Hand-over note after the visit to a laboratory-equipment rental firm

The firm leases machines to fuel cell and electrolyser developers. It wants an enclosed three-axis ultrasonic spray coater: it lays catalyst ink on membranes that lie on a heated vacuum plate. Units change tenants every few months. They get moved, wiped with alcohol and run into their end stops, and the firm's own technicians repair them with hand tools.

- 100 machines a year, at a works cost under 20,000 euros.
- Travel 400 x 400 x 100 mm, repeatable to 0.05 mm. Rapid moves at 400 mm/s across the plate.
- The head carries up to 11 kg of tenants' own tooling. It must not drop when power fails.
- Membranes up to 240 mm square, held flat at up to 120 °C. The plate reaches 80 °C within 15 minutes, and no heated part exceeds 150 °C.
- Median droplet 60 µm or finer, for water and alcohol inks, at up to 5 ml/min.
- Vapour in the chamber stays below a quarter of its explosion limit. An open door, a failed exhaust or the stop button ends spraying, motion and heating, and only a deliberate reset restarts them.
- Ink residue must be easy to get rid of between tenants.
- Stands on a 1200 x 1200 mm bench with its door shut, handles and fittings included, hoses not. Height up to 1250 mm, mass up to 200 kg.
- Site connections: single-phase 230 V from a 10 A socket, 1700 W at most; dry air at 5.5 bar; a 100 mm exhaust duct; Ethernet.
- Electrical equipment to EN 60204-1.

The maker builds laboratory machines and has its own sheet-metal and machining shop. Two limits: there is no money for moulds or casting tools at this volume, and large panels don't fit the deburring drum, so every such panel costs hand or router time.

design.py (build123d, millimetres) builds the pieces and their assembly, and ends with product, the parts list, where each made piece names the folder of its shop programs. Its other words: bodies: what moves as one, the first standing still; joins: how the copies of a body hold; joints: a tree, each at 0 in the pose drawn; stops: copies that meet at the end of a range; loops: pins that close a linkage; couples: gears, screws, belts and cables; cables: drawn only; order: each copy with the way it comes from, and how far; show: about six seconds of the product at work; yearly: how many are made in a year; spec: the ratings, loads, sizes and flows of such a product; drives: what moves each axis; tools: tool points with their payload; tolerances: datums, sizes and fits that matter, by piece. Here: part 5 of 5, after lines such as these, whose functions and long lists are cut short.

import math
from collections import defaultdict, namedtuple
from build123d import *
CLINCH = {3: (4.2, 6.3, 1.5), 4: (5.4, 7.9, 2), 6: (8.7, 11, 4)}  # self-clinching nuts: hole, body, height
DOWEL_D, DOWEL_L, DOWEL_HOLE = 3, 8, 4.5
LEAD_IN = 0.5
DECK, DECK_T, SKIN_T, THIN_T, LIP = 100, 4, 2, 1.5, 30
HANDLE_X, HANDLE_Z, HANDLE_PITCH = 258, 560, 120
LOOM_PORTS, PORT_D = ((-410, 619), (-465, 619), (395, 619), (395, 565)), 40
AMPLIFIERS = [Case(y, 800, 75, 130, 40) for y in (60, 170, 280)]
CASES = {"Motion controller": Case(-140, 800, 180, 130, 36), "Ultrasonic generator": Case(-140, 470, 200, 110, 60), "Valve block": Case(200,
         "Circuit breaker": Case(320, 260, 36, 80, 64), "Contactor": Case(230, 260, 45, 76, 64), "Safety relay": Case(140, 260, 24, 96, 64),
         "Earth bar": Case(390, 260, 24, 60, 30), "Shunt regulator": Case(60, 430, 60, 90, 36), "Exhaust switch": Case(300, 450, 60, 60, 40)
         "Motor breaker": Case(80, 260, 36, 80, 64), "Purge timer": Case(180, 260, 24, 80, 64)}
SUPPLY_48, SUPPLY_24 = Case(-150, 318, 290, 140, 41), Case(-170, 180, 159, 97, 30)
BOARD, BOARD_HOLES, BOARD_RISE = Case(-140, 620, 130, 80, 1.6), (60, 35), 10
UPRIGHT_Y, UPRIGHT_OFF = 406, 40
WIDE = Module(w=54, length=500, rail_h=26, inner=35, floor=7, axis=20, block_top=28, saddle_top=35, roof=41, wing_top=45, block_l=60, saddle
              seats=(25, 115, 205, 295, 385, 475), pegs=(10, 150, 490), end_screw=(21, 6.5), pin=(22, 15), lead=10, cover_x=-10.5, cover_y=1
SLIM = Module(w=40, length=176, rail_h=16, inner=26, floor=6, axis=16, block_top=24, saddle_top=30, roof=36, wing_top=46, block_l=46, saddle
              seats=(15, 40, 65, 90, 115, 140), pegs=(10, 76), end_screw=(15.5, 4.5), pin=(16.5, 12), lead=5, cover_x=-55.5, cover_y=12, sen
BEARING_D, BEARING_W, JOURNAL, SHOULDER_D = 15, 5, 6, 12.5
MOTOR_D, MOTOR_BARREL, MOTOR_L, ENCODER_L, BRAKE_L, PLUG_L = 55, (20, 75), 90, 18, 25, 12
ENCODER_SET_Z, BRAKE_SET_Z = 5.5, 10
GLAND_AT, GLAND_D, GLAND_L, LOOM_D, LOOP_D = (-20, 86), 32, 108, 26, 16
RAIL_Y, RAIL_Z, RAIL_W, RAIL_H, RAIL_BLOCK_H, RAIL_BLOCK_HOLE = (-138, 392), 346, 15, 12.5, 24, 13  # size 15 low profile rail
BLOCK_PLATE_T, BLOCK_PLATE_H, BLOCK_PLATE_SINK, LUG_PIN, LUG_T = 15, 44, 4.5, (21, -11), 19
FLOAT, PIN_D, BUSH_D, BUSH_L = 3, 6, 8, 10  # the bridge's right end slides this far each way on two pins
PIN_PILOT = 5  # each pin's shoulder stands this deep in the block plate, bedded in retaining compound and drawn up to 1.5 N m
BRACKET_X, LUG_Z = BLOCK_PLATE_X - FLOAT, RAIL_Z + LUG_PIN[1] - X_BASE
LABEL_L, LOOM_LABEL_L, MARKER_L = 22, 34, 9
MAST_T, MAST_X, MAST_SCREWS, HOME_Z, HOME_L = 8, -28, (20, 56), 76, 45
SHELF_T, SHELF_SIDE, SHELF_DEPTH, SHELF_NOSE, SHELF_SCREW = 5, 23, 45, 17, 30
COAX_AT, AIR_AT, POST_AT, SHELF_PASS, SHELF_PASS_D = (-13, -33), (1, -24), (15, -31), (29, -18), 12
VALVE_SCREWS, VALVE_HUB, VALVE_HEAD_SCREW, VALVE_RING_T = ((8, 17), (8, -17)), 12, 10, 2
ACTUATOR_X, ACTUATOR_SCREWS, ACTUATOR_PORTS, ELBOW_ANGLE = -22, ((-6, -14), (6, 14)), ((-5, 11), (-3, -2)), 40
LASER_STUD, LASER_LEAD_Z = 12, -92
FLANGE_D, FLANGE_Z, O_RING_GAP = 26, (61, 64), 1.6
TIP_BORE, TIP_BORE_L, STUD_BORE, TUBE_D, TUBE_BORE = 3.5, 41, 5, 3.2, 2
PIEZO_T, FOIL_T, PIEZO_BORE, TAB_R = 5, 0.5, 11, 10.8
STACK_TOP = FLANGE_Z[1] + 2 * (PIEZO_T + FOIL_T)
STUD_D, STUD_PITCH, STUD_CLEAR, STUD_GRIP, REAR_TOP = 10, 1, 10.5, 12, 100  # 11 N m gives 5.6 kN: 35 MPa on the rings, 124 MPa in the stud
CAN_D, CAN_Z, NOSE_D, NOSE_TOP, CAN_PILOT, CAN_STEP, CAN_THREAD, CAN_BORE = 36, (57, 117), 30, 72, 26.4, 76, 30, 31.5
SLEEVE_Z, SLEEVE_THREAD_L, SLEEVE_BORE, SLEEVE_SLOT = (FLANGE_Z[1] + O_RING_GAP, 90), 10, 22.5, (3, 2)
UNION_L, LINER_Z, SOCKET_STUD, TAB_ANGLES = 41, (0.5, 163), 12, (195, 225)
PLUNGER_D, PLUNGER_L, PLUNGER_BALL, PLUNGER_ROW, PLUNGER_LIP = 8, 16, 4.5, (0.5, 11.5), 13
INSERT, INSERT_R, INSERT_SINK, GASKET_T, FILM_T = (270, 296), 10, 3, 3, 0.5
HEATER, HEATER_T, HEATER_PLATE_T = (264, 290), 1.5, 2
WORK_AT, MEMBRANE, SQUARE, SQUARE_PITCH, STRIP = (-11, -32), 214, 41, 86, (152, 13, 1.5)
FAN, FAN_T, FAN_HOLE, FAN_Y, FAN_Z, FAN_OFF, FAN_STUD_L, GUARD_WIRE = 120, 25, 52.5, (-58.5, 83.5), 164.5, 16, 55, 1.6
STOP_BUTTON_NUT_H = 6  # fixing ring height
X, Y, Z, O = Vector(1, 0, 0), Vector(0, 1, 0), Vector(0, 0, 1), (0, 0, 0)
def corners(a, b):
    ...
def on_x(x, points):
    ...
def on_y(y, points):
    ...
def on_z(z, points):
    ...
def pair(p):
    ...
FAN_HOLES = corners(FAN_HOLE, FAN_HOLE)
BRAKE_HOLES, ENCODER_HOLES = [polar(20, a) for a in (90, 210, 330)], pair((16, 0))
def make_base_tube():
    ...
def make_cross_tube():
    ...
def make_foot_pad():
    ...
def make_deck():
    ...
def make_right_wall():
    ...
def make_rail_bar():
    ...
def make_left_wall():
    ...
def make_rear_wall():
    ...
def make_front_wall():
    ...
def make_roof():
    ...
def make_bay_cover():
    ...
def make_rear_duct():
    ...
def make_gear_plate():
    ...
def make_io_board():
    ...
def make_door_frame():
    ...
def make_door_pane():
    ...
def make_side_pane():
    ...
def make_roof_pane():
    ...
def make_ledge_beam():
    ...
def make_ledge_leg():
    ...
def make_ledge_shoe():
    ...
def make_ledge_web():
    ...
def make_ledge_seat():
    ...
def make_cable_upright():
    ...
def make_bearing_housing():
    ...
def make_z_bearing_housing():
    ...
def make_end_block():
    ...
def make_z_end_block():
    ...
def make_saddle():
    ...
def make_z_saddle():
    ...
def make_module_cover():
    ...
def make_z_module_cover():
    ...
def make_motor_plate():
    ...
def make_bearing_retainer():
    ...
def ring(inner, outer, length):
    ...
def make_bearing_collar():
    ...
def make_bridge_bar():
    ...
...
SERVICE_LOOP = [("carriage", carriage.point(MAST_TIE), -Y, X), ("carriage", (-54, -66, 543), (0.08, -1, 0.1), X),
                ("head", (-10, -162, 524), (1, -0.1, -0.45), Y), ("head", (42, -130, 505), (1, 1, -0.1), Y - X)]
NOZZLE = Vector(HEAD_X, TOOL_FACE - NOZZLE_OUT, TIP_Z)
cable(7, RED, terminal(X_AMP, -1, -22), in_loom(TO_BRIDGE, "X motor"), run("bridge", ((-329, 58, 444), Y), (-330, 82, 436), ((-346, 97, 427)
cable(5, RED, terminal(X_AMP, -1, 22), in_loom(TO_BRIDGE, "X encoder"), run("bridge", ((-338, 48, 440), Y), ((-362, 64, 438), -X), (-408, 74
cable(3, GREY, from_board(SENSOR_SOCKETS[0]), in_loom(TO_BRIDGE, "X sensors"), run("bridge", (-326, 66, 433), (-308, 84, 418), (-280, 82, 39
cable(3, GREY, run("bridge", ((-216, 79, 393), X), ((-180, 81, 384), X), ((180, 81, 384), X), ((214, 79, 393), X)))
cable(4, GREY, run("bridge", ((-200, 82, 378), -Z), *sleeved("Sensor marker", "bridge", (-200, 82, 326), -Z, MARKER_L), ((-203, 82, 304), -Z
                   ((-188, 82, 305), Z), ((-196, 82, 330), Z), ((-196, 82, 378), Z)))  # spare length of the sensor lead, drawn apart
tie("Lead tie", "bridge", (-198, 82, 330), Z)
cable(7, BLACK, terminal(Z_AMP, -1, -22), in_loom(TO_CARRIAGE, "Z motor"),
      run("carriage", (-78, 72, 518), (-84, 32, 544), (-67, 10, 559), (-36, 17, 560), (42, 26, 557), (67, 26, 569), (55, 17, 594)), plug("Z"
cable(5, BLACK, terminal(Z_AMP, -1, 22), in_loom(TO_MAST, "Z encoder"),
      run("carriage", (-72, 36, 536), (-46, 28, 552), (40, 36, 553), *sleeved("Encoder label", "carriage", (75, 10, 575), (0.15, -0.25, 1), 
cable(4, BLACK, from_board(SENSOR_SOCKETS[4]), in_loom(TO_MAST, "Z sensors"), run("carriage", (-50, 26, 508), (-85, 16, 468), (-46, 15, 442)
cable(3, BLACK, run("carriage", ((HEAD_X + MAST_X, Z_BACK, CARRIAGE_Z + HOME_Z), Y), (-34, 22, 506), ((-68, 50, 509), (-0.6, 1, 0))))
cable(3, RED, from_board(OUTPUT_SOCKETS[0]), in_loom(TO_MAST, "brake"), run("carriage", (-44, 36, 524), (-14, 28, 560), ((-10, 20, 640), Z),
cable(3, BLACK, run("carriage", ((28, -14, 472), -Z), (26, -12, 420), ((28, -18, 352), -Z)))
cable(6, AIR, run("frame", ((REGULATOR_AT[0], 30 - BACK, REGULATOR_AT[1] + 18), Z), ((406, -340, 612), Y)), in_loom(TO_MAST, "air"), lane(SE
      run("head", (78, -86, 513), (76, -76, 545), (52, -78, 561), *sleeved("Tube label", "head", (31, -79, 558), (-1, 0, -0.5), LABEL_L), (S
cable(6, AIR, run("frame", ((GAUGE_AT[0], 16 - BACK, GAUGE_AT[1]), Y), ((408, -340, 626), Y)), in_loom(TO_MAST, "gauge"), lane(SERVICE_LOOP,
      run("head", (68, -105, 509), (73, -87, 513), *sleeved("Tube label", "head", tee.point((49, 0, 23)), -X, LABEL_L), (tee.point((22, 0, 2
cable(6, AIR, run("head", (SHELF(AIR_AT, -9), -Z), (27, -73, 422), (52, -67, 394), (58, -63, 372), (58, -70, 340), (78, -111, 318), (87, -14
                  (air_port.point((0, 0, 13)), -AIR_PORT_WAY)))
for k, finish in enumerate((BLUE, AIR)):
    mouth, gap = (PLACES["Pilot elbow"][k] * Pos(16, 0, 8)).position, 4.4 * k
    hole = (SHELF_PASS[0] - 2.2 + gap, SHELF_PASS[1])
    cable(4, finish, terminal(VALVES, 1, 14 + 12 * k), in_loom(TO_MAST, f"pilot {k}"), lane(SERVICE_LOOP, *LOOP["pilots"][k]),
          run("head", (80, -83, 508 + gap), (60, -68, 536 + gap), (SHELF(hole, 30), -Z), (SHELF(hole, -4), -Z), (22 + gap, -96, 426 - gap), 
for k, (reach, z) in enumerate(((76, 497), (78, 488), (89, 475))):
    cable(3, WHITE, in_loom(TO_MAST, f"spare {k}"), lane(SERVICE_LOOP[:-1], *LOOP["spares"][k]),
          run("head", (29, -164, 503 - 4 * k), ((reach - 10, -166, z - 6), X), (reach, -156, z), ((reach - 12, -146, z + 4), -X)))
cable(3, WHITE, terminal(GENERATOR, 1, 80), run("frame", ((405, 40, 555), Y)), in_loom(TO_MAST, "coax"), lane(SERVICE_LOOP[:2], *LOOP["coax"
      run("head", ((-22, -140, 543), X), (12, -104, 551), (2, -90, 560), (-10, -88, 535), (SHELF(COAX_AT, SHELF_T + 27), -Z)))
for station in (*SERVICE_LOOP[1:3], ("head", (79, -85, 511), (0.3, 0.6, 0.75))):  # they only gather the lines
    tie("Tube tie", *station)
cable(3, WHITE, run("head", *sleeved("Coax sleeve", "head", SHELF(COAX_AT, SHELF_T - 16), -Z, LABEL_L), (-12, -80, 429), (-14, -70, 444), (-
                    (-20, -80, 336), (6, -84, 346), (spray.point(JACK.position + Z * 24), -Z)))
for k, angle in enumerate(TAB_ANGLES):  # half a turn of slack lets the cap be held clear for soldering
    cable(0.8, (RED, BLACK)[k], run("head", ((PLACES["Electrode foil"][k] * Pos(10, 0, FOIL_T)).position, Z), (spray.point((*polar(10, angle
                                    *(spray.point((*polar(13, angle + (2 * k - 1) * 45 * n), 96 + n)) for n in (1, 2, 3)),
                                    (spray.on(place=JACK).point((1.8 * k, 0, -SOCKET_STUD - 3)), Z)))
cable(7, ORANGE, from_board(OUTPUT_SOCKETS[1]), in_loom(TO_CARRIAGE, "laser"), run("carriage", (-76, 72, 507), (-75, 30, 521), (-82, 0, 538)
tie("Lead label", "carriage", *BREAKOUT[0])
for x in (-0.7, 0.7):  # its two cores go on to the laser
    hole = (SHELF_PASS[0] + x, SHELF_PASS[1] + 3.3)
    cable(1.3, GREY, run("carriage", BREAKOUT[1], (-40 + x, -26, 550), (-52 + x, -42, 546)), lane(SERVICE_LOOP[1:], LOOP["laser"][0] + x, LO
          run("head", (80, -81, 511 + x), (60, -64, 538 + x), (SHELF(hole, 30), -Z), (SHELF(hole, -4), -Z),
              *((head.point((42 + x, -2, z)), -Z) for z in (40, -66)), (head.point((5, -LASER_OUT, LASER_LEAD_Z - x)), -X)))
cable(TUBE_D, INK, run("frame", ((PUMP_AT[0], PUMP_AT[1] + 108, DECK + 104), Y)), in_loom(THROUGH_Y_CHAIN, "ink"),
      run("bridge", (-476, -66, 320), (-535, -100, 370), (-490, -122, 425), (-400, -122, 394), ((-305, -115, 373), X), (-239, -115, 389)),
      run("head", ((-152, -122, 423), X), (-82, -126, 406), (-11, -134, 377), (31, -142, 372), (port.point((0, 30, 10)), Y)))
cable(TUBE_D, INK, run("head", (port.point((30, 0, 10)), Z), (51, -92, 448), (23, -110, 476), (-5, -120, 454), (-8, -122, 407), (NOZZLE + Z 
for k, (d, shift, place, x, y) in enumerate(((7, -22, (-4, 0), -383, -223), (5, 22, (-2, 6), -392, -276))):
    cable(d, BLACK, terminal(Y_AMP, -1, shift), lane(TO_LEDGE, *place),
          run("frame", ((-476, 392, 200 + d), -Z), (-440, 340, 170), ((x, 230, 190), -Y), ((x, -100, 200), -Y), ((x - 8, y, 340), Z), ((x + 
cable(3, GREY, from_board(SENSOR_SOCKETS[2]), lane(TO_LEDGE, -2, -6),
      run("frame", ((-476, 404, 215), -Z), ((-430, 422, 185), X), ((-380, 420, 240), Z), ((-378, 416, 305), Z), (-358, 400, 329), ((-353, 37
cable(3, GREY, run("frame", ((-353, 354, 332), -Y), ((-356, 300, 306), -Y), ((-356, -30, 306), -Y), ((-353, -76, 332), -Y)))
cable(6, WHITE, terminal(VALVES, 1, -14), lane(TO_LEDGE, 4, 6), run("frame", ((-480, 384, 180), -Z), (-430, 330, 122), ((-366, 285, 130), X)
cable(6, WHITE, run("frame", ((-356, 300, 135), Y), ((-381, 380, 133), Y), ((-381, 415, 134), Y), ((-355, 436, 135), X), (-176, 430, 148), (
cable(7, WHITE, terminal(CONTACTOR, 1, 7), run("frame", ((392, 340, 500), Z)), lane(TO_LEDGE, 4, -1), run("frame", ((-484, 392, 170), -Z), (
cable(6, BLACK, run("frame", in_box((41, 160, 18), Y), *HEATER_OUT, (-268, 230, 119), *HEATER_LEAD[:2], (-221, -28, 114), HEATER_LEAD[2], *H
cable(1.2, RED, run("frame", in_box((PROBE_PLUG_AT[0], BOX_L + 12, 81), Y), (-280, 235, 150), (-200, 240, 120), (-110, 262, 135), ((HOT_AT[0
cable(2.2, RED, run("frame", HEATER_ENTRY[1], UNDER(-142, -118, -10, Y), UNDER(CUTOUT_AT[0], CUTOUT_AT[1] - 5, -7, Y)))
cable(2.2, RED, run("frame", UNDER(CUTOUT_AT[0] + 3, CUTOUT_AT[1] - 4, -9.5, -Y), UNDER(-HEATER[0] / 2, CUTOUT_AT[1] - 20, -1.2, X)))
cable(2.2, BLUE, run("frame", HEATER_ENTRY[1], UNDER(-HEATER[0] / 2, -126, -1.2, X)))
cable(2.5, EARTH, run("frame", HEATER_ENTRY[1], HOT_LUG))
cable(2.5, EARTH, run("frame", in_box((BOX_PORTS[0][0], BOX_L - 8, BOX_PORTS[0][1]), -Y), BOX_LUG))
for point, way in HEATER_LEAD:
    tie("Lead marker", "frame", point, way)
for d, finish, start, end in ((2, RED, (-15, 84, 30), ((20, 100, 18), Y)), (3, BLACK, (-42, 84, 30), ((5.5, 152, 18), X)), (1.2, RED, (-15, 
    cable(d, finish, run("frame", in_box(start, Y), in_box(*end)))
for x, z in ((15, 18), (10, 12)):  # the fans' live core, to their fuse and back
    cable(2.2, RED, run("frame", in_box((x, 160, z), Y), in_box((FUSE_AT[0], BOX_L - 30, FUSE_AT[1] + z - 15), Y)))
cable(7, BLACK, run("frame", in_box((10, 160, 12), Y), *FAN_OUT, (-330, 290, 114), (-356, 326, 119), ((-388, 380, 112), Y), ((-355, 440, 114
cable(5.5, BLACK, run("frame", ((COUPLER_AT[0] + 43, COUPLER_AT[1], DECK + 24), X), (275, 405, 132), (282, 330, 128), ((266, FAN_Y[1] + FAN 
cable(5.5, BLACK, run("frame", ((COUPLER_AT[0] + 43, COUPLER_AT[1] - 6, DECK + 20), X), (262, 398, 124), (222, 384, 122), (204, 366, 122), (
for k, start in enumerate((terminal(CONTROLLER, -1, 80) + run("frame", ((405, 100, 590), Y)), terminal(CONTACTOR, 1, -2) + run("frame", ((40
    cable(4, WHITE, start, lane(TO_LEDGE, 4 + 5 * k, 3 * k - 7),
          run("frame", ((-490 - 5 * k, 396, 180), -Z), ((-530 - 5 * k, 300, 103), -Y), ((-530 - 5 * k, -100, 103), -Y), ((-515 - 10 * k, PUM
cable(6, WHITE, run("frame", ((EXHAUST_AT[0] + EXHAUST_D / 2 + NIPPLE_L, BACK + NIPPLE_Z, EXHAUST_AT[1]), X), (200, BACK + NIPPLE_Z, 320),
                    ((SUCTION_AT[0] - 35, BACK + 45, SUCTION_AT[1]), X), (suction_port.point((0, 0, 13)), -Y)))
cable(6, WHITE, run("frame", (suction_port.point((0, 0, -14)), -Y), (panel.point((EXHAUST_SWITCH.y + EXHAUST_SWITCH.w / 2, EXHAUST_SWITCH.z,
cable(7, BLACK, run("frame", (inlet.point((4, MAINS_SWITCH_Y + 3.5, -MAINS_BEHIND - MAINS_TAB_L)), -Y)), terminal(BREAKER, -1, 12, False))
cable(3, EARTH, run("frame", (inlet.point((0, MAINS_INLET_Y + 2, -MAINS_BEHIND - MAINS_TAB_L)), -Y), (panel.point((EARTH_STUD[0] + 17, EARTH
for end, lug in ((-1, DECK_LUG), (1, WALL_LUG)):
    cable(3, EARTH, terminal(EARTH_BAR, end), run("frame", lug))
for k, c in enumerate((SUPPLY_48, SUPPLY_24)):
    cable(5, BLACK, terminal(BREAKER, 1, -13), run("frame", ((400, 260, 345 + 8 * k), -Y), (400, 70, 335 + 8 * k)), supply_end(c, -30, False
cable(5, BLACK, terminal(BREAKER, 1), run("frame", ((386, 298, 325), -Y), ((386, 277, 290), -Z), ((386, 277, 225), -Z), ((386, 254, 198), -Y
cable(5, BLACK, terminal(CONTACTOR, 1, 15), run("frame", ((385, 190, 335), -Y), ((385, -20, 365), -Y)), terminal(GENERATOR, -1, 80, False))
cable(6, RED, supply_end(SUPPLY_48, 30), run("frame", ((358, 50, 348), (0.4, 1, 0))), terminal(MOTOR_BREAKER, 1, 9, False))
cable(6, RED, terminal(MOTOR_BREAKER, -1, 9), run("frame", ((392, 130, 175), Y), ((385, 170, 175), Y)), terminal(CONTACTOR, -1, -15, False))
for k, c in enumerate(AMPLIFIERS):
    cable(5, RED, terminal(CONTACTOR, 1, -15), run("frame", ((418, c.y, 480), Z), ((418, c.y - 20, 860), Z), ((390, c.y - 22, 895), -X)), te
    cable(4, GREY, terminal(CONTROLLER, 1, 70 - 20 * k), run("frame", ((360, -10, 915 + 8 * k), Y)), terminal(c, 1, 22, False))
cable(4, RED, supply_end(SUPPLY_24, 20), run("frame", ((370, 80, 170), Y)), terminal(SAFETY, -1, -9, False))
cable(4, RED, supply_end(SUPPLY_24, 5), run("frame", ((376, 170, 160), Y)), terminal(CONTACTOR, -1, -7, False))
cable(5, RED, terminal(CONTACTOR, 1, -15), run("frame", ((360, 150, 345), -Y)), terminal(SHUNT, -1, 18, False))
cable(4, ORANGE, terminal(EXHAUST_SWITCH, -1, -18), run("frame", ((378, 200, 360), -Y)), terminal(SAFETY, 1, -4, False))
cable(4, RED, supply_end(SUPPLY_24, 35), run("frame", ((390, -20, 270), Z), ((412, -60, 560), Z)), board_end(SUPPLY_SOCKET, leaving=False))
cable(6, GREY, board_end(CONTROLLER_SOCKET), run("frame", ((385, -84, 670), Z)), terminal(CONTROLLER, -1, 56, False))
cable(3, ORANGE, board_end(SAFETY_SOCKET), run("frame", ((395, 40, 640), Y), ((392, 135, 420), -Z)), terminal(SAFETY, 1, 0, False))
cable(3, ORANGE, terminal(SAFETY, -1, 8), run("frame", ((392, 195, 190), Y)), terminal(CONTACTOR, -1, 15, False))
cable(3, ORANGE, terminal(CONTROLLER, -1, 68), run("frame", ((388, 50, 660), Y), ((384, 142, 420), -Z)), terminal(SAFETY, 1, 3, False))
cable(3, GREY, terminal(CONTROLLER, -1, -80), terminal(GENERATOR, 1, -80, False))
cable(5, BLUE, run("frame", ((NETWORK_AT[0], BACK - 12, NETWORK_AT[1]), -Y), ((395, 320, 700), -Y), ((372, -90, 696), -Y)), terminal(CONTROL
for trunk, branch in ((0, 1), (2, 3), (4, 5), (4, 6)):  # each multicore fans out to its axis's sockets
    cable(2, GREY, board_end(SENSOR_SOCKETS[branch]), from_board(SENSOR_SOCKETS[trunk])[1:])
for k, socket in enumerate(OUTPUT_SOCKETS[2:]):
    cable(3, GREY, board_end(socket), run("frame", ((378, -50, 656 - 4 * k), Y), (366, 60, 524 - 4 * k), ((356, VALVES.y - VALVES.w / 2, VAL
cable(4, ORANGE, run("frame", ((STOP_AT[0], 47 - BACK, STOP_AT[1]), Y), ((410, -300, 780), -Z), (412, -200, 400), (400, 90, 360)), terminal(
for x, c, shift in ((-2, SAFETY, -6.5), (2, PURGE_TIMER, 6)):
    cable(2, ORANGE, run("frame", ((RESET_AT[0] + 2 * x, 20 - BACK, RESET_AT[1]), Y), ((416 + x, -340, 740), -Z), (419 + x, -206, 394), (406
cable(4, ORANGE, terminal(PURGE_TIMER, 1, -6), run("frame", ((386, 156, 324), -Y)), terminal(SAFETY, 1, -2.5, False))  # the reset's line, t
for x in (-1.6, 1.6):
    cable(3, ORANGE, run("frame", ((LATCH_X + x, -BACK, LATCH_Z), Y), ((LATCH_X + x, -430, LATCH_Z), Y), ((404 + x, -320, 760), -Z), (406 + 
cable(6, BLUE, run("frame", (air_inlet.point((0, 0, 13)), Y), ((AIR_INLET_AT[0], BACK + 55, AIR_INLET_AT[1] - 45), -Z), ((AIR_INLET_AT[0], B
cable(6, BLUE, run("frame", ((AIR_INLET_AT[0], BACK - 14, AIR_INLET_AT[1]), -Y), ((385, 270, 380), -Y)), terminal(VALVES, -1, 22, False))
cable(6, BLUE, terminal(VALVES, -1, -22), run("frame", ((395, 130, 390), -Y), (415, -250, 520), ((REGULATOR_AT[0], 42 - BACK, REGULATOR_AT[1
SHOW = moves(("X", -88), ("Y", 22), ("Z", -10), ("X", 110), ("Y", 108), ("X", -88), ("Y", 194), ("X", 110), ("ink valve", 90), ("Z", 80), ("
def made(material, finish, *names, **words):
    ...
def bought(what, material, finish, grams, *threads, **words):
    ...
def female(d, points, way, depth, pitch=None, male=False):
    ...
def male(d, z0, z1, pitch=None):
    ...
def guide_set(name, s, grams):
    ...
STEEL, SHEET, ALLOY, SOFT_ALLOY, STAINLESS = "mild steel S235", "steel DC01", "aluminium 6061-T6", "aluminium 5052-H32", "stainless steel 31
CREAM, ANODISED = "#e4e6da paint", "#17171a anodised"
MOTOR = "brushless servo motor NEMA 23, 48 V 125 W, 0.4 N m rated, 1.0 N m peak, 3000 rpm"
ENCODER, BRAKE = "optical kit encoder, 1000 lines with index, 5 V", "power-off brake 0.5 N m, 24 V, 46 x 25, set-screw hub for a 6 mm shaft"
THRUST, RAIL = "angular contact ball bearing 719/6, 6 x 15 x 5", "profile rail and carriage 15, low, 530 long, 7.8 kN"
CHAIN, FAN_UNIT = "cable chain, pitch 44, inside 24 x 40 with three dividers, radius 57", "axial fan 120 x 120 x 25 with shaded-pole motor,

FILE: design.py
BULKHEAD, TEE, FITTING = "push-in bulkhead union M12 x 1, 6 mm tube", "push-in stem tee, 6 mm tube", "push-in orifice fitting M5, 6 mm tube, 0.8 orifice"
VALVE, THERMOSTAT = "rotary ink valve, PEEK, 1/4-28 ports", "panel temperature controller 48 x 48, 12 V output for SSR"
STOP, HINGE = "emergency stop button 22 mm, 40 mm head, twist release, 2 NC", "corner hinge 50 wide, leaves 45 and 100, 270 degrees"
INLET, ACTUATOR = "IEC appliance inlet with switch and fuse, C14, 10 A, screwed", "pneumatic rotary vane actuator, 90 degrees, M5 ports"
PLUNGER = "spring plunger with a 4.5 ball, M8 x 16, 15 to 30 N, for 250 C, set with thread lock"
PIECES = {
    **made(STEEL, CREAM, "Base tube", "Cross tube", "Foot pad", "Deck", "Ledge beam", "Ledge leg", "Ledge shoe", "Ledge web", "Ledge seat", "Right wall", "Rail bar"),
    **made(STEEL, "black paint", "Chain arm"),
    **made(SHEET, CREAM, "Front wall", "Cable upright"),
    **made(SHEET, "black paint", "X chain tray", "Y chain tray", "Border strip", "Module cover", "Z module cover"),
    **made(SHEET, "#4a4d4f paint", "Box cover"),
    **made(SOFT_ALLOY, "#b4b0b6 paint", "Box chassis"),
    **made(SOFT_ALLOY, CREAM, "Left wall", "Rear wall", "Door frame", "Roof", "Bay cover", "Rear duct"),
    **made(SOFT_ALLOY, "aluminium", "Gear plate", "Loom plate", "Heater plate"),
    **made("PC", "clear", "Door pane", "Side pane", "Roof pane"),
    **made(ALLOY, ANODISED, "Bearing housing", "Z bearing housing", "End block", "Z end block", "Saddle", "Z saddle", "Motor plate", "Bridge bracket", "Block plate", "Z bracket", "Cable mast", "Crossbar"),
    **made(ALLOY, "aluminium", "Bridge bar", "Loom block", "Slide plate", "Tool plate", "Head shelf", "Valve bracket", "Base plate", "Vacuum plate", "Terminal cover"),
    **made("stainless steel 304", "stainless steel", "Bearing retainer", "Bearing collar"),
    **made("acetal (POM)", "white plastic", "Nozzle collar", "Air diffuser"),
    **made("acetal (POM)", "white plastic", "Clamp sleeve", threads=male(CAN_THREAD, SLEEVE_Z[1] - SLEEVE_THREAD_L, SLEEVE_Z[1], 1)),
    **made("titanium grade 2", "#3a302c anodised", "Front horn", threads=male(STUD_D, REAR_TOP - STUD_GRIP - 2, REAR_TOP, STUD_PITCH)),
    **made(STAINLESS, "stainless steel", "Rear horn", threads=female(STUD_D, [(0, 0, REAR_TOP)], -Z, STUD_GRIP, STUD_PITCH)),
    **made(STAINLESS, "stainless steel", "Nozzle housing", threads=female(CAN_THREAD, [(0, 0, SLEEVE_Z[1])], -Z, CAN_THREAD_L, 1)),
    **made(STAINLESS, "stainless steel", "Nozzle cap", "Air shroud", "Air cap"),
    **made("copper", "copper", "Electrode foil"),
    **made("phenolic laminate", "#6b3f18 plastic", "Insulating foot", "Plunger foot"),
    **made("silicone", "#b5482f rubber", "Plate gasket"),
    **made("silicone", "#d5d8da plastic", "Mask film"),
    **made("FR4", "green", "IO board"),
    **guide_set("Y", WIDE, (2820, 310, 290)), **guide_set("X", WIDE, (2820, 310, 290)), **guide_set("Z", SLIM, (480, 130, 105)),
    "Thrust bearing outer ring": bought(THRUST, "bearing steel", "bright steel", 3),
    "Thrust bearing inner ring": bought(THRUST, "bearing steel", "bright steel", 1),
    "Tail bearing outer ring": {"bought": "BEARING 696"},
    "Tail bearing inner ring": {"bought": "BEARING 696"},
    "Circlip": bought("shaft circlip DIN 471 6 x 0.7, groove 5.7 x 0.8", "spring steel", "blackened steel", 0.15, flexible=True),
    "Locknut": bought("bearing locknut M6 x 0.75 with set screw and brass pad", "steel", "blackened steel", 3, female(JOURNAL, [O], Z, 6, 0.75)),
    "Coupling": bought("slit clamp coupling 19 x 27, bores 5 and 6.35, 1.5 N m", "aluminium", "aluminium", 18),
    "Bumper": bought("urethane bumper 12 x 8 on an M3 stud, 2 J", "polyurethane", "#c8a030 plastic", 1.4, male(3, 0, -6)),
    "Z bumper": bought("urethane bumper 6 x 8 on an M3 stud, 0.5 J", "polyurethane", "#c8a030 plastic", 0.6, male(3, 0, -6)),
    "Motor flange": bought(MOTOR, "aluminium", "aluminium", 110),
    "Motor stator": bought(MOTOR, "electrical steel", "black paint", 520),
    "Motor end bell": bought(MOTOR, "aluminium", "aluminium", 75, female(3, on_z(-MOTOR_L, BRAKE_HOLES + ENCODER_HOLES), Z, 8)),
    "Motor rotor": bought(MOTOR, "steel", "bright steel", 220),
    "Z motor rotor": bought(MOTOR, "steel", "bright steel", 225),
    "Encoder": bought(ENCODER, "pbt", "black plastic", 25),
    "Encoder disc": bought(ENCODER, "aluminium", "aluminium", 2.5, female(3, [(0, -6, ENCODER_SET_Z)], Y, 3)),
    "Brake": bought(BRAKE, "steel", "zinc steel", 177, female(3, on_z(BRAKE_L, ENCODER_HOLES), -Z, 8)),
    "Brake disc": bought(BRAKE, "steel", "blackened steel", 22, female(3, [(0, -6, BRAKE_SET_Z)], Y, 3)),
    "Limit sensor": bought("all-metal inductive limit sensor 22 x 14 x 10, range 3, 24 V NPN", "pbt", "black plastic", 6),
    "Home sensor": bought("all-metal inductive sensor M8 x 45, range 2, 24 V NPN", "brass", "nickel", 14, male(8, -MAST_T, 0, 1)),
    "Home sensor cap": bought("all-metal inductive sensor M8 x 45, range 2, 24 V NPN", "pbt", "#c8c020 plastic", 0.4),
    "Support rail": bought(RAIL, "bearing steel", "ground steel", 660),
    "Support block": bought(RAIL, "bearing steel", "blackened steel", 170, female(4, on_z(RAIL_BLOCK_H, corners(RAIL_BLOCK_HOLE, RAIL_BLOCK_HOLE)), -Z, 7)),
    "Shoulder screw": bought("shoulder screw 6 x 30, M5, ISO 7379, 12.9", "steel", "blackened steel", 10.4, male(5, 0, -9.5)),
    "Float bush": bought("wrapped composite bush 6 x 8 x 10", "steel", "tin", 1.6),
    "Chain link": bought(CHAIN, "pa6", "black plastic", 20),
    "Chain end": bought(CHAIN, "pa6", "black plastic", 16),
    "Strain relief": bought("honeycomb strain relief for a cable chain, 24 x 40", "tpe", "black plastic", 9),
    "Loom gland": bought("conduit gland M32 x 1.5 with bend boot", "pa6", "#4a3e38 plastic", 60, male(GLAND_D, -12, 0, 1.5)),
    "Gland nut": bought("gland locknut M32 x 1.5", "pa6", "black plastic", 5, female(GLAND_D, [O], Z, 6, 1.5)),
    "Air bulkhead": bought(BULKHEAD, "brass", "brass", 18, male(12, -12, 0, 1)),
    "Bulkhead collar": bought(BULKHEAD, "pom", "#e8602c plastic", 0.3),
    "Bulkhead inner collar": bought(BULKHEAD, "pom", "#e8602c plastic", 0.3),
    "Bulkhead nut": bought("panel nut M12 x 1", "brass", "brass", 1.9, female(12, [O], Z, 4, 1)),
    "Air tee": bought(TEE, "pbt", "#c9c4bc plastic", 7),
    "Tee collar": bought(TEE, "pom", "#e8602c plastic", 0.3),
    "Tee branch collar": bought(TEE, "pom", "#e8602c plastic", 0.3),
    "Air fitting": bought(FITTING, "brass", "nickel", 7, male(5, 0, -4)),
    "Fitting collar": bought(FITTING, "pom", "#e8602c plastic", 0.3),
    "Vacuum fitting": bought("all-metal compression fitting M5, 6 mm tube, 230 C", STAINLESS, "stainless steel", 14, male(5, 0, -5)),
    "Pilot elbow": bought("push-in elbow M5, 4 mm tube, compact, 10 bar", "pbt", "white plastic", 3, male(5, 0, -4)),
    "Coax bulkhead": bought("SMA bulkhead jack with crimp plug", "brass", "gold", 7, male(6.35, -16, 0, 0.706)),
    "Coax boot": bought("SMA bulkhead jack with crimp plug", "pvc", "black plastic", 0.7),
    "Coax nut": bought("SMA panel nut 1/4-36", "brass", "gold", 0.6, female(6.35, [O], Z, 3, 0.706)),
    "Nozzle socket": bought("SMA jack on an M5 stud, with its plug", "brass", "gold", 8, male(5, 0, -SOCKET_STUD)),
    "Ink union": bought("bored-through compression fitting, M6 stud, for 3.2 mm tube", STAINLESS, "stainless steel", 21, male(6, 0, -7)),
    "Tie post": bought("hexagon standoff M4 x 25, male-female", "brass", "nickel", 8, male(4, 0, -5)),
    "Valve head": bought(VALVE, "peek", "#33261c plastic", 20, female(3, on_z(0, pair((VALVE_HEAD_SCREW, 0))), Z, 5), *(female(6.35, [way * 7 + Z * 10], way, 7, 0.907) for way in (X, Y))),
    "Valve hub": bought(VALVE, STAINLESS, "stainless steel", 15),
    "Valve ring": bought("clamp ring of the rotary ink valve", STAINLESS, "stainless steel", 8),
    "Valve stem": bought(VALVE, STAINLESS, "stainless steel", 4.8),
    "Actuator vane": bought(ACTUATOR, STAINLESS, "stainless steel", 5.7),
    "Valve coupling": bought("clamp coupling 18 x 17, bore 5", "aluminium", "black paint", 10),
    "Valve actuator": bought(ACTUATOR, "aluminium", "aluminium", 55, female(5, on_y(-30, ACTUATOR_PORTS), Y, 6)),
    "Ink nut": bought("flangeless nut 1/4-28 for 3.2 mm tube", "pom", "#d02838 plastic", 1, male(6.35, 0, 13, 0.907)),
    "Line laser": bought("cross-line laser module 650 nm 1 mW, 24 V, M6 stud", "aluminium", "black paint", 8, male(6, 0, -LASER_STUD)),
    "Piezo ring": bought("piezoceramic ring PZT-8, 18 x 11 x 5", "ceramic", "#b8b090 plastic", 6),
    "Horn liner": bought("PTFE tube 3.2 x 2, cut to length", "ptfe", INK, 1.7),  # the ink tube's own straight end, drawn apart
    "Stud sleeve": bought("PTFE sleeving 11 x 10, cut to length", "ptfe", "white plastic", 0.33),
    "Front O-ring": {"bought": "ORING 22x2", "material": "rubber FKM"},
    "Rear O-ring": {"bought": "ORING 22x2", "material": "rubber FKM"},
    "Porous insert": bought("porous sintered aluminium plate 270 x 296 x 6", "aluminium", "aluminium", 900),
    "Heater mat": bought("silicone heater mat 264 x 290, 230 V 800 W", "silicone", "#b5482f rubber", 170),
    "Heater spacer": bought("steel spacer washer 4.3 x 8 x 1.5", "steel", "zinc steel", 0.4),
    "Thermocouple": bought("screw-in thermocouple type T, M6", "stainless steel 304", "stainless steel", 7, male(6, 0, -8)),
    "Thermal cutout": bought("screw-in bimetal cut-out 150 C, M4, 230 V 6 A", "brass", "brass", 7, male(4, 0, -6)),
    "Heater gland": bought("brass cable gland M10 x 1 with cord anchorage and silicone seal, 4 to 6.5 mm", "brass", "nickel", 11, male(10, -6, 0, 1)),
    "Fuse holder": bought("panel fuse holder M12 x 1.5 with a 5 x 20 fuse, T 0.5 A", "pa6", "black plastic", 6, male(12, -10, 0, 1.5)),
    "Ball plunger": bought(PLUNGER, "steel", "blackened steel", 4, male(PLUNGER_D, 0, -PLUNGER_L)),
    "Plunger ball": bought(PLUNGER, "bearing steel", "bright steel", 0.4),
    "Membrane": bought("ionomer membrane 214 x 214", "ptfe", "#c8c8bc plastic", 30, prop=True),  # a sulphonated fluoropolymer
    "Catalyst electrode": bought("platinum on carbon electrode 41 x 41", "carbon", "black plastic", 0.3, prop=True),
    "Petri dish": bought("Petri dish 80", "ps", "clear", 12, prop=True),
    "Spare nut": {"bought": "ISO4032 M5", "finish": "blackened steel", "prop": True},
    "Rubber foot": {"bought": "FOOT 10x4"},
    "Solid state relay": bought("solid state relay 25 A, 24 to 380 V AC, control 3 to 32 V DC", "pbt", "white plastic", 103),
    "Thermostat case": bought(THERMOSTAT, "abs", "black plastic", 110),
    "Thermostat digits": bought(THERMOSTAT, "acrylic", "red, lit", 0.23),
    "Thermostat terminals": bought(THERMOSTAT, "zinc steel", "zinc steel", 6.6),
    "Thermostat clamp": bought(THERMOSTAT, "abs", "grey plastic", 6),
    "Cord grip": bought("nylon cord grip M12 x 1.5 for cords of 3.5 to 7 mm", "pa6", "black plastic", 3.5, male(12, -8, 0, 1.5)),
    "Cord grip nut": bought("gland locknut M12 x 1.5", "pa6", "black plastic", 0.8, female(12, [O], Z, 5, 1.5)),
    "Loom bushing": bought("snap bushing for a 40 mm hole, 2 mm panel", "pa6", "#e4e6da plastic", 2.4),
    "Shelf bushing": bought("snap bushing for a 12 mm hole, 5 mm panel", "pa6", "white plastic", 0.4),
    "Thermocouple plug": bought("snap-in thermocouple socket with miniature plug, type T", "pa6", "#2038a0 plastic", 7),
    "Vacuum ejector": bought("vacuum ejector with filter and silencer, 6 mm ports", "pbt", "#c4c0c0 plastic", 110),
    "Syringe pump": bought("syringe pump 24 V 10 W with 25 ml syringe", "aluminium", "#d8d8d4 paint", 2200),
    "Cord coupler": bought("mains plug and cord socket 230 V 10 A", "pvc", "#b8c0c0 plastic", 90),
    "Fan frame": bought(FAN_UNIT, "die-cast aluminium", "black paint", 236),
    "Fan rotor": bought(FAN_UNIT, "pa6", "black plastic", 144),
    "Fan guard": bought("wire finger guard for a 120 fan", "steel", "chrome", 38),
    "Fan stud": {"bought": f"ROD M4x{FAN_STUD_L}"},
    "Fan standoff": bought("hexagon standoff M4 x 25, female-female, 8 across flats, aluminium", "aluminium", "aluminium", 3, female(4, [O], Z, 25)),
    "Upright standoff": bought("hexagon standoff M4 x 40, female-female, 7 across flats, brass", "brass", "nickel", 10, female(4, [O], Z, UPRIGHT_OFF)),
    "Board standoff": bought("hexagon standoff M3 x 10, female-female, 5.5 across flats, brass", "brass", "nickel", 1.6, female(3, [O], Z, BOARD_RISE)),
    "Servo amplifier": bought("brushless servo amplifier 48 V, 4 A, 10 A peak", "aluminium", "#24406a paint", 350),
    "Motion controller": bought("three-axis motion controller, 24 V 10 W, Ethernet", "aluminium", "black paint", 600),
    "Ultrasonic generator": bought("ultrasonic generator 25 kHz, self-tuning, 230 V, 15 W", "aluminium", "aluminium", 1100),
    "Valve block": bought("valve block 24 V 2 W: 3/2 solenoid valves for shaping air and ejector, 5/2 with spring return for the ink valve", "aluminium", "aluminium", 320),
    "Circuit breaker": bought("circuit breaker, two poles, 230 V 10 A", "pa6", "white plastic", 220),
    "Motor breaker": bought("circuit breaker, two poles, 60 V DC 10 A, curve C", "pa6", "white plastic", 220),
    "Contactor": bought("contactor, four poles, 32 A, coil 24 V", "pa6", "grey plastic", 300),
    "Safety relay": bought("safety relay, two channels, 24 V, monitored reset, prompt and delayed contacts", "pa6", "yellow plastic", 180),
    "Earth bar": bought("brass earth terminal bar", "brass", "brass", 240),
    "Shunt regulator": bought("shunt regulator with braking resistor for a 48 V bus, clamps at 53 V", "aluminium", "aluminium", 250),
    "Exhaust switch": bought("differential air pressure switch, 20 to 200 Pa, two contacts", "pa6", "grey plastic", 130),
    "Purge timer": bought("on-delay timer relay 24 V with start input, set to 4 minutes", "pa6", "grey plastic", 70),
    "Motor supply": bought("panel power supply with fixing ears, 48 V 1500 W, 31.5 A", "aluminium", "aluminium", 2500),
    "Control supply": bought("panel power supply with fixing ears, 24 V 150 W, 6.5 A", "aluminium", "aluminium", 480),
    "Network socket": bought("Ethernet panel socket M12 x 1", "brass", "nickel", 18, male(12, -12, 0, 1)),
    "Mains inlet": bought(INLET, "pa6", "black plastic", 28),
    "Mains rocker": bought(INLET, "pc", "red plastic", 1.5),
    "Hole plug": bought("hole plug 44 mm, flat head 50", "pa6", "#e4e6da plastic", 6),
    "Gas port": bought("capped bulkhead union M12 x 1 with washer", STAINLESS, "stainless steel", 45, male(12, -12, 0, 1)),
    "Exhaust collar": bought("flanged duct collar 100", "steel", "black paint", 360, female(4, on_z(0, FAN_HOLES), Z, 4)),
    "Levelling foot": bought("levelling foot M12 x 50, base 50, 450 kg", "zinc steel", "zinc steel", 84, male(12, 0, 50)),
    "Stop button body": bought(STOP, "pa6", "yellow plastic", 14, male(22, -13, -0.5, 1.5)),
    "Stop button nut": bought(STOP, "pa6", "grey plastic", 4, female(22, [(0, 0, -SKIN_T)], -Z, STOP_BUTTON_NUT_H, 1.5)),
    "Stop button contacts": bought(STOP, "pa6", "grey plastic", 28),
    "Stop button head": bought(STOP, "pa6", "red plastic", 14),
    "Panel nut": bought("panel nut M22 x 1.5", "pa6", "grey plastic", 2, female(22, [O], Z, 6, 1.5)),
    "Reset button": bought("piezo push button 22 mm, 1 NO, 24 V", "aluminium", "#24406a anodised", 22, male(22, -20, 0, 1.5)),
    "Air regulator": bought("panel air regulator 0 to 2 bar, M22 neck", "aluminium", "black plastic", 140, male(22, -SKIN_T, 9, 1.5)),
    "Air gauge": bought("panel pressure gauge 42, 0 to 2.5 bar, M12 x 1", "steel", "chrome", 60, male(12, -16, 0, 1)),
    "Door switch": bought("coded magnetic door switch, two channels, 24 V", "pbt", "red plastic", 30),
    "Door magnet": bought("coded actuator magnet for the door switch", "pbt", "red plastic", 25),
    "Door catch": bought("self-adhesive magnetic strip 12 x 1.5 x 400, 24 N", "ferrite", "black plastic", 27),
    "Door handle": bought("bridge handle 120, M5 brass inserts", "pa6", "black plastic", 35, female(5, on_z(0, pair((HANDLE_PITCH / 2, 0))), Z, 10)),
    "Hinge fixed leaf": bought(HINGE, "zinc", "black paint", 155),
    "Hinge moving leaf": bought(HINGE, "zinc", "black paint", 175),
    "Dowel": {"bought": f"ISO2338 {DOWEL_D}x{DOWEL_L}"},
    **{f"Clinch nut M{m}": {"bought": f"CLINCH M{m}"} for m in CLINCH},
    "Nut M4": {"bought": "ISO4032 M4"},
    "Earth stud": {"bought": "ISO4762 M4x12", "finish": "zinc steel"},
    "Earth lock washer": bought("toothed lock washer M4", "spring steel", "zinc steel", 0.14),
    "Earth lug": bought("ring terminal M4, 1.5 mm2", "copper", "tin", 1.5),
    "Earth nut": {"bought": "ISO4032 M4"},
    "Lead plug": bought("keyed latching plug, 8 ways, 13 A", "pa6", "black plastic", 3),
    "Lead marker": bought("cable marker tag for a 6 mm lead", "pvc", "#d8d020 plastic", 0.1),
    "Lead label": bought("heat-shrink marker tag for a 7 mm lead", "pvc", "white plastic", 0.4, flexible=True),
    "Tube label": bought("heat-shrink marker tag for a 6 mm tube", "pvc", "white plastic", 0.3, flexible=True),
    "Encoder label": bought("heat-shrink marker tag for a 5 mm lead", "pvc", "white plastic", 0.25, flexible=True),
    "Loom label": bought("wrap-round marker tag for a 26 mm bundle", "pvc", "#b8c0c0 plastic", 1.2, flexible=True),
    "Sensor marker": bought("cable marker tag for a 4 mm lead", "pvc", "#e0b020 plastic", 0.25),
    "Coax sleeve": bought("heat-shrink sleeve for a 3 mm lead", "pvc", "black plastic", 0.25, flexible=True),
    "Lead tie": bought("nylon tie round an 8 mm bundle", "pa6", "black plastic", 0.3, flexible=True),
    "Mast tie": bought("push-mount nylon tie, right-angled, round a 16 mm bundle", "pa6", "white plastic", 0.8, flexible=True),
    "Loom tie": bought("push-mount nylon tie round a 26 mm bundle", "pa6", "black plastic", 0.9, flexible=True),
    "Tube tie": bought("nylon tie round a 16 mm bundle", "pa6", "black plastic", 0.4, flexible=True),
    "Nut M5": {"bought": "ISO4032 M5"},
    "Nut M12": {"bought": "ISO4032 M12"},
    "Thumb screw": bought("nylon thumb screw M3 x 4", "pa6", "white plastic", 0.1, male(3, 0, -4)),
}
for kind, standard in (("Cap screw", "ISO4762"), ("Button screw", "ISO7380"), ("Countersunk screw", "ISO10642"), ("Set screw", "ISO4026")):
    PIECES.update({name: {"bought": name.replace(kind, standard), "finish": "zinc steel"} for name in PLACES if name.startswith(kind)})

# Both float pins must slide in their bushes: the seats are reamed in one bushed jig, and the pins' pilots and threads are cut in one set-up
TOLERANCES = {"Bridge bracket": {"general": "ISO 2768-mK", "features": [{"at": p, "size": "H7", "position": 0.03} for p in on_x(-LUG_T / 2, pair((LUG_PIN[0], LUG_Z)))]},
              "Block plate": {"general": "ISO 2768-mK", "features": [{"at": p, "size": "H9", "position": 0.05} for p in on_x(PIN_PILOT / 2, pair(LUG_PIN))]}}


def copies(name, piece):
    return [place * piece for place in PLACES[name]]


if __name__ == "__main__":
    assembly = Compound(children=[
        *copies("Base tube", make_base_tube()),  # Base tube
        *copies("Cross tube", make_cross_tube()),  # Cross tube
        *copies("Foot pad", make_foot_pad()),  # Foot pad
        *copies("Levelling foot", make_levelling_foot()),  # Levelling foot
        *copies("Nut M12", make_nut(12, 18, 10.8)),  # Nut M12
        *copies("Deck", make_deck()),  # Deck
        *copies("Clinch nut M6", make_clinch_nut(6)),  # Clinch nut M6
        *copies("Button screw M4x8", make_button_screw(4, 8)),  # Button screw M4x8
        *copies("Button screw M5x8", make_button_screw(5, 8)),  # Button screw M5x8
        *copies("Ledge beam", make_ledge_beam()),  # Ledge beam
        *copies("Ledge leg", make_ledge_leg()),  # Ledge leg
        *copies("Ledge shoe", make_ledge_shoe()),  # Ledge shoe
        *copies("Ledge web", make_ledge_web()),  # Ledge web
        *copies("Ledge seat", make_ledge_seat()),  # Ledge seat
        *copies("Button screw M6x20", make_button_screw(6, 20)),  # Button screw M6x20
        *copies("Y channel", make_channel(WIDE)),  # Y channel
        *copies("Y nut block", make_nut_block(WIDE)),  # Y nut block
        *copies("Y ball screw", make_ball_screw(WIDE)),  # Y ball screw
        *copies("Cap screw M4x10", make_cap_screw(4, 10)),  # Cap screw M4x10
        *copies("Dowel", make_dowel()),  # Dowel
        *copies("Bearing collar", make_bearing_collar()),  # Bearing collar
        *copies("Bearing housing", make_bearing_housing()),  # Bearing housing
        *copies("Thrust bearing outer ring", make_outer_ring()),  # Thrust bearing outer ring
        *copies("Thrust bearing inner ring", make_inner_ring()),  # Thrust bearing inner ring
        *copies("Bearing retainer", make_bearing_retainer()),  # Bearing retainer
        *copies("Cap screw M3x8", make_cap_screw(3, 8)),  # Cap screw M3x8
        *copies("Bumper", make_bumper(WIDE)),  # Bumper
        *copies("Z bumper", make_bumper(SLIM)),  # Z bumper
        *copies("Cap screw M4x20", make_cap_screw(4, 20)),  # Cap screw M4x20
        *copies("Locknut", make_locknut()),  # Locknut
        *copies("Coupling", make_coupling()),  # Coupling
        *copies("Motor plate", make_motor_plate()),  # Motor plate
        *copies("Cap screw M3x10", make_cap_screw(3, 10)),  # Cap screw M3x10
        *copies("Motor flange", make_motor_flange()),  # Motor flange
        *copies("Motor stator", make_motor_stator()),  # Motor stator
        *copies("Motor end bell", make_motor_end_bell()),  # Motor end bell
        *copies("Motor rotor", make_motor_rotor(12)),  # Motor rotor
        *copies("Encoder", make_encoder()),  # Encoder
        *copies("Encoder disc", make_encoder_disc()),  # Encoder disc
        *copies("Set screw M3x3", make_set_screw(3, 3)),  # Set screw M3x3
        *copies("Cap screw M3x20", make_cap_screw(3, 20)),  # Cap screw M3x20
        *copies("Cap screw M4x12", make_cap_screw(4, 12)),  # Cap screw M4x12
        *copies("Lead plug", make_lead_plug()),  # Lead plug
        *copies("Tail bearing outer ring", make_outer_ring()),  # Tail bearing outer ring
        *copies("Tail bearing inner ring", make_inner_ring()),  # Tail bearing inner ring
        *copies("Circlip", make_circlip()),  # Circlip
        *copies("End block", make_end_block()),  # End block
        *copies("Cap screw M4x16", make_cap_screw(4, 16)),  # Cap screw M4x16
        *copies("Saddle", make_saddle()),  # Saddle
        *copies("Limit sensor", make_limit_sensor()),  # Limit sensor
        *copies("Module cover", make_module_cover()),  # Module cover
        *copies("Button screw M3x6", make_button_screw(3, 6)),  # Button screw M3x6
        *copies("Right wall", make_right_wall()),  # Right wall
        *copies("Clinch nut M4", make_clinch_nut(4)),  # Clinch nut M4
        *copies("Support rail", make_support_rail()),  # Support rail
        *copies("Rail bar", make_rail_bar()),  # Rail bar
        *copies("Support block", make_support_block()),  # Support block
        *copies("Block plate", make_block_plate()),  # Block plate
        *copies("Bridge bar", make_bridge_bar()),  # Bridge bar
        *copies("Countersunk screw M5x16", make_countersunk_screw(5, 16)),  # Countersunk screw M5x16
        *copies("Countersunk screw M5x25", make_countersunk_screw(5, 25)),  # Countersunk screw M5x25
        *copies("Loom block", make_loom_block()),  # Loom block
        *copies("Countersunk screw M4x12", make_countersunk_screw(4, 12)),  # Countersunk screw M4x12
        *copies("Bridge bracket", make_bridge_bracket()),  # Bridge bracket
        *copies("Float bush", ring(PIN_D + 0.04, BUSH_D, BUSH_L)),  # Float bush
        *copies("Shoulder screw", make_shoulder_screw()),  # Shoulder screw
        *copies("X channel", make_channel(WIDE)),  # X channel
        *copies("X nut block", make_nut_block(WIDE)),  # X nut block
        *copies("X ball screw", make_ball_screw(WIDE)),  # X ball screw
        *copies("Loom plate", make_loom_plate()),  # Loom plate
        *copies("Loom gland", make_loom_gland()),  # Loom gland
        *copies("Gland nut", make_nut(GLAND_D, 38, 6)),  # Gland nut
        *copies("Z bracket", make_z_bracket()),  # Z bracket
        *copies("Cap screw M5x20", make_cap_screw(5, 20)),  # Cap screw M5x20
        *copies("Cable mast", make_cable_mast()),  # Cable mast
        *copies("Button screw M4x16", make_button_screw(4, 16)),  # Button screw M4x16
        *copies("Home sensor", make_home_sensor()),  # Home sensor
        *copies("Home sensor cap", make_home_sensor_cap()),  # Home sensor cap
        *copies("Z channel", make_channel(SLIM)),  # Z channel
        *copies("Z nut block", make_nut_block(SLIM)),  # Z nut block
        *copies("Z ball screw", make_ball_screw(SLIM)),  # Z ball screw
        *copies("Z bearing housing", make_z_bearing_housing()),  # Z bearing housing
        *copies("Z motor rotor", make_motor_rotor(12 + BRAKE_L)),  # Z motor rotor
        *copies("Brake", make_brake()),  # Brake
        *copies("Brake disc", make_brake_disc()),  # Brake disc
        *copies("Cap screw M3x25", make_cap_screw(3, 25)),  # Cap screw M3x25
        *copies("Z end block", make_z_end_block()),  # Z end block
        *copies("Cap screw M3x16", make_cap_screw(3, 16)),  # Cap screw M3x16
        *copies("Z saddle", make_z_saddle()),  # Z saddle
        *copies("Z module cover", make_z_module_cover()),  # Z module cover
        *copies("Chain arm", make_chain_arm()),  # Chain arm
        *copies("Button screw M4x12", make_button_screw(4, 12)),  # Button screw M4x12
        *copies("Slide plate", make_slide_plate()),  # Slide plate
        *copies("Tool plate", make_tool_plate()),  # Tool plate
        *copies("Head shelf", make_head_shelf()),  # Head shelf
        *copies("Countersunk screw M3x12", make_countersunk_screw(3, 12)),  # Countersunk screw M3x12
        *copies("Air bulkhead", make_bulkhead()),  # Air bulkhead

        *copies("Bulkhead collar", make_release_collar(6)),  # Bulkhead collar
        *copies("Bulkhead inner collar", make_release_collar(6)),  # Bulkhead inner collar
        *copies("Bulkhead nut", make_nut(12, 14, 4)),  # Bulkhead nut
        *copies("Coax bulkhead", make_coax_bulkhead()),  # Coax bulkhead
        *copies("Coax boot", make_coax_boot()),  # Coax boot
        *copies("Coax nut", make_nut(6.35, 8, 3)),  # Coax nut
        *copies("Shelf bushing", make_bushing(SHELF_PASS_D, SHELF_T)),  # Shelf bushing
        *copies("Tie post", make_tie_post()),  # Tie post
        *copies("Air tee", make_air_tee()),  # Air tee
        *copies("Tee collar", make_release_collar(6)),  # Tee collar
        *copies("Tee branch collar", make_release_collar(6)),  # Tee branch collar
        *copies("Valve bracket", make_valve_bracket()),  # Valve bracket
        *copies("Valve head", make_valve_head()),  # Valve head
        *copies("Valve hub", make_valve_hub()),  # Valve hub
        *copies("Valve ring", make_valve_ring()),  # Valve ring
        *copies("Cap screw M3x12", make_cap_screw(3, 12)),  # Cap screw M3x12
        *copies("Valve stem", make_valve_stem()),  # Valve stem
        *copies("Ink nut", make_ink_nut()),  # Ink nut
        *copies("Valve coupling", make_valve_coupling()),  # Valve coupling
        *copies("Valve actuator", make_valve_actuator()),  # Valve actuator
        *copies("Actuator vane", make_actuator_vane()),  # Actuator vane
        *copies("Cap screw M3x35", make_cap_screw(3, 35)),  # Cap screw M3x35
        *copies("Pilot elbow", make_pilot_elbow()),  # Pilot elbow
        *copies("Crossbar", make_crossbar()),  # Crossbar
        *copies("Nozzle collar", make_nozzle_collar()),  # Nozzle collar
        *copies("Cap screw M4x25", make_cap_screw(4, 25)),  # Cap screw M4x25
        *copies("Line laser", make_line_laser()),  # Line laser
        *copies("Nozzle housing", make_nozzle_housing()),  # Nozzle housing
        *copies("Front O-ring", make_o_ring(22, 2)),  # Front O-ring
        *copies("Front horn", make_front_horn()),  # Front horn
        *copies("Horn liner", ring(TUBE_BORE, TUBE_D, LINER_Z[1] - LINER_Z[0])),  # Horn liner
        *copies("Stud sleeve", ring(STUD_D + 0.05, PIEZO_BORE - 0.05, STACK_TOP - FLANGE_Z[1] - LEAD_IN - 0.2)),  # Stud sleeve
        *copies("Piezo ring", make_piezo_ring()),  # Piezo ring
        *copies("Electrode foil", make_electrode_foil()),  # Electrode foil
        *copies("Rear horn", make_rear_horn()),  # Rear horn
        *copies("Rear O-ring", make_o_ring(22, 2)),  # Rear O-ring
        *copies("Clamp sleeve", make_clamp_sleeve()),  # Clamp sleeve
        *copies("Nozzle cap", make_nozzle_cap()),  # Nozzle cap
        *copies("Nozzle socket", make_nozzle_socket()),  # Nozzle socket
        *copies("Ink union", make_ink_union()),  # Ink union
        *copies("Air shroud", make_air_shroud()),  # Air shroud
        *copies("Air diffuser", make_air_diffuser()),  # Air diffuser
        *copies("Air cap", make_air_cap()),  # Air cap
        *copies("Thumb screw", make_thumb_screw()),  # Thumb screw
        *copies("Air fitting", make_air_fitting()),  # Air fitting
        *copies("Fitting collar", make_release_collar(6)),  # Fitting collar
        *copies("X chain tray", make_x_chain_tray()),  # X chain tray
        *copies("Chain end", make_chain_link(end=True)),  # Chain end
        *copies("Chain link", make_chain_link()),  # Chain link
        *copies("Strain relief", make_strain_relief()),  # Strain relief
        *copies("Countersunk screw M4x8", make_countersunk_screw(4, 8)),  # Countersunk screw M4x8
        *copies("Y chain tray", make_y_chain_tray()),  # Y chain tray
        *copies("Countersunk screw M4x10", make_countersunk_screw(4, 10)),  # Countersunk screw M4x10
        *copies("Fan stud", make_fan_stud()),  # Fan stud
        *copies("Nut M4", make_nut(4, 7, 3.2)),  # Nut M4
        *copies("Fan guard", make_fan_guard()),  # Fan guard
        *copies("Fan frame", make_fan_frame()),  # Fan frame
        *copies("Fan rotor", make_fan_rotor()),  # Fan rotor
        *copies("Fan standoff", make_nut(4, 8, 25)),  # Fan standoff
        *copies("Base plate", make_base_plate()),  # Base plate
        *copies("Countersunk screw M4x16", make_countersunk_screw(4, 16)),  # Countersunk screw M4x16
        *copies("Insulating foot", make_insulating_foot()),  # Insulating foot
        *copies("Plunger foot", make_plunger_foot()),  # Plunger foot
        *copies("Ball plunger", make_ball_plunger()),  # Ball plunger
        *copies("Plunger ball", make_plunger_ball()),  # Plunger ball
        *copies("Vacuum plate", make_vacuum_plate()),  # Vacuum plate
        *copies("Porous insert", make_porous_insert()),  # Porous insert
        *copies("Plate gasket", make_plate_gasket()),  # Plate gasket
        *copies("Heater mat", make_heater_mat()),  # Heater mat
        *copies("Heater spacer", ring(4.3, 8, HEATER_T)),  # Heater spacer
        *copies("Heater plate", make_heater_plate()),  # Heater plate
        *copies("Earth lock washer", ring(4.3, 8, 0.5)),  # Earth lock washer
        *copies("Earth lug", make_earth_lug()),  # Earth lug
        *copies("Thermocouple", make_stud_probe()),  # Thermocouple
        *copies("Thermal cutout", make_thermal_cutout()),  # Thermal cutout
        *copies("Terminal cover", make_terminal_cover()),  # Terminal cover
        *copies("Heater gland", make_heater_gland()),  # Heater gland
        *copies("Vacuum fitting", make_vacuum_fitting()),  # Vacuum fitting
        *copies("Mask film", make_mask_film()),  # Mask film
        *copies("Membrane", make_square(MEMBRANE, FILM_T)),  # Membrane
        *copies("Catalyst electrode", make_square(SQUARE, 0.3)),  # Catalyst electrode
        *copies("Border strip", make_border_strip()),  # Border strip
        *copies("Petri dish", make_petri_dish()),  # Petri dish
        *copies("Spare nut", make_nut(5, 8, 4.7)),  # Spare nut
        *copies("Box chassis", make_box_chassis()),  # Box chassis
        *copies("Clinch nut M3", make_clinch_nut(3)),  # Clinch nut M3
        *copies("Button screw M4x6", make_button_screw(4, 6)),  # Button screw M4x6
        *copies("Rubber foot", make_rubber_foot()),  # Rubber foot
        *copies("Solid state relay", make_solid_state_relay()),  # Solid state relay
        *copies("Thermostat case", make_thermostat_case()),  # Thermostat case
        *copies("Thermostat digits", make_thermostat_digits()),  # Thermostat digits
        *copies("Thermostat terminals", make_thermostat_terminals()),  # Thermostat terminals
        *copies("Thermostat clamp", make_thermostat_clamp()),  # Thermostat clamp
        *copies("Cord grip", make_cord_grip()),  # Cord grip
        *copies("Cord grip nut", make_nut(12, 17, 5)),  # Cord grip nut
        *copies("Fuse holder", make_fuse_holder()),  # Fuse holder
        *copies("Thermocouple plug", make_probe_plug()),  # Thermocouple plug
        *copies("Box cover", make_box_cover()),  # Box cover
        *copies("Vacuum ejector", make_vacuum_ejector()),  # Vacuum ejector
        *copies("Syringe pump", make_syringe_pump()),  # Syringe pump
        *copies("Cord coupler", make_cord_coupler()),  # Cord coupler
        *copies("Gear plate", make_gear_plate()),  # Gear plate
        *copies("Servo amplifier", make_case(AMPLIFIERS[0])),  # Servo amplifier
        *copies("Motion controller", make_case(CASES["Motion controller"])),  # Motion controller
        *copies("Ultrasonic generator", make_case(CASES["Ultrasonic generator"])),  # Ultrasonic generator
        *copies("Valve block", make_case(CASES["Valve block"])),  # Valve block
        *copies("Circuit breaker", make_case(CASES["Circuit breaker"])),  # Circuit breaker

        *copies("Contactor", make_case(CASES["Contactor"])),  # Contactor
        *copies("Safety relay", make_case(CASES["Safety relay"])),  # Safety relay
        *copies("Earth bar", make_case(CASES["Earth bar"])),  # Earth bar
        *copies("Shunt regulator", make_case(SHUNT)),  # Shunt regulator
        *copies("Exhaust switch", make_case(EXHAUST_SWITCH)),  # Exhaust switch
        *copies("Motor breaker", make_case(MOTOR_BREAKER)),  # Motor breaker
        *copies("Purge timer", make_case(PURGE_TIMER)),  # Purge timer
        *copies("Motor supply", make_supply(SUPPLY_48)),  # Motor supply
        *copies("Control supply", make_supply(SUPPLY_24)),  # Control supply
        *copies("Earth stud", make_cap_screw(4, 12)),  # Earth stud
        *copies("Earth nut", make_nut(4, 7, 3.2)),  # Earth nut
        *copies("Board standoff", make_nut(3, 5.5, BOARD_RISE)),  # Board standoff
        *copies("IO board", make_io_board()),  # IO board
        *copies("Button screw M3x5", make_button_screw(3, 5)),  # Button screw M3x5
        *copies("Left wall", make_left_wall()),  # Left wall
        *copies("Side pane", make_side_pane()),  # Side pane
        *copies("Rear wall", make_rear_wall()),  # Rear wall
        *copies("Hole plug", make_hole_plug()),  # Hole plug
        *copies("Loom bushing", make_bushing(PORT_D, SKIN_T)),  # Loom bushing
        *copies("Gas port", make_gas_port()),  # Gas port
        *copies("Network socket", make_network_socket()),  # Network socket
        *copies("Cap screw M5x10", make_cap_screw(5, 10)),  # Cap screw M5x10
        *copies("Nut M5", make_nut(5, 8, 4.7)),  # Nut M5
        *copies("Mains inlet", make_mains_inlet()),  # Mains inlet
        *copies("Mains rocker", make_mains_rocker()),  # Mains rocker
        *copies("Countersunk screw M3x8", make_countersunk_screw(3, 8)),  # Countersunk screw M3x8
        *copies("Exhaust collar", make_exhaust_collar()),  # Exhaust collar
        *copies("Upright standoff", make_nut(4, 7, UPRIGHT_OFF)),  # Upright standoff
        *copies("Cable upright", make_cable_upright()),  # Cable upright
        *copies("Loom tie", make_loom_tie()),  # Loom tie
        *copies("Rear duct", make_rear_duct()),  # Rear duct
        *copies("Front wall", make_front_wall()),  # Front wall
        *copies("Stop button body", make_stop_button_body()),  # Stop button body
        *copies("Stop button head", make_stop_button_head()),  # Stop button head
        *copies("Stop button nut", make_stop_button_nut()),  # Stop button nut
        *copies("Stop button contacts", make_stop_button_contacts()),  # Stop button contacts
        *copies("Air regulator", make_air_regulator()),  # Air regulator
        *copies("Reset button", make_reset_button()),  # Reset button
        *copies("Panel nut", make_nut(22, 27, 6)),  # Panel nut
        *copies("Air gauge", make_air_gauge()),  # Air gauge
        *copies("Door switch", make_door_switch((-54, 8), 13)),  # Door switch
        *copies("Bay cover", make_bay_cover()),  # Bay cover
        *copies("Door frame", make_door_frame()),  # Door frame
        *copies("Door pane", make_door_pane()),  # Door pane
        *copies("Door catch", make_door_catch()),  # Door catch
        *copies("Door handle", make_door_handle()),  # Door handle
        *copies("Button screw M5x12", make_button_screw(5, 12)),  # Button screw M5x12
        *copies("Door magnet", make_door_switch((-7, 22), 9)),  # Door magnet
        *copies("Hinge fixed leaf", make_hinge_leaf(-1)),  # Hinge fixed leaf
        *copies("Hinge moving leaf", make_hinge_leaf(1)),  # Hinge moving leaf
        *copies("Roof", make_roof()),  # Roof
        *copies("Roof pane", make_roof_pane()),  # Roof pane
        *copies("Tube tie", make_cable_tie(LOOP_D)),  # Tube tie
        *copies("Lead label", ring(7, 8, 26)),  # Lead label
        *copies("Lead marker", ring(6, 7, MARKER_L)),  # Lead marker
        *copies("Tube label", ring(6, 7, LABEL_L)),  # Tube label
        *copies("Encoder label", ring(5, 6, LABEL_L)),  # Encoder label
        *copies("Loom label", ring(LOOM_D, LOOM_D + 0.6, LOOM_LABEL_L)),  # Loom label
        *copies("Sensor marker", ring(4, 6.5, MARKER_L)),  # Sensor marker
        *copies("Coax sleeve", ring(3, 4.5, LABEL_L)),  # Coax sleeve
        *copies("Lead tie", make_cable_tie(8)),  # Lead tie
        *copies("Mast tie", make_mast_tie()),  # Mast tie
    ])

product = {
    "name": "Enclosed three-axis ultrasonic spray coater", "yearly": 100,
    "pieces": PIECES, "bodies": BODIES, "joins": JOINS, "joints": JOINTS, "loops": LOOPS, "couples": COUPLES, "stops": STOPS, "drives": DRIVES,
    "tools": [{"on": "Tool plate-1", "at": NOZZLE, "payload_kg": 11}],
    "cables": CABLES, "order": ORDER, "show": SHOW, "tolerances": TOLERANCES,
    "spec": {"grams": 165000,
             "volts": 230, "watts": 1700, "hot": {"Heater mat-1": 150},  # the limit; to hold it, the cut-out must open lower
             "flows": [{"of": "ink", "bar": 0.2, "in": NOZZLE + Z * (LINER_Z[1] - 2), "out": NOZZLE + Z * 2, "bore": 2}]},
}
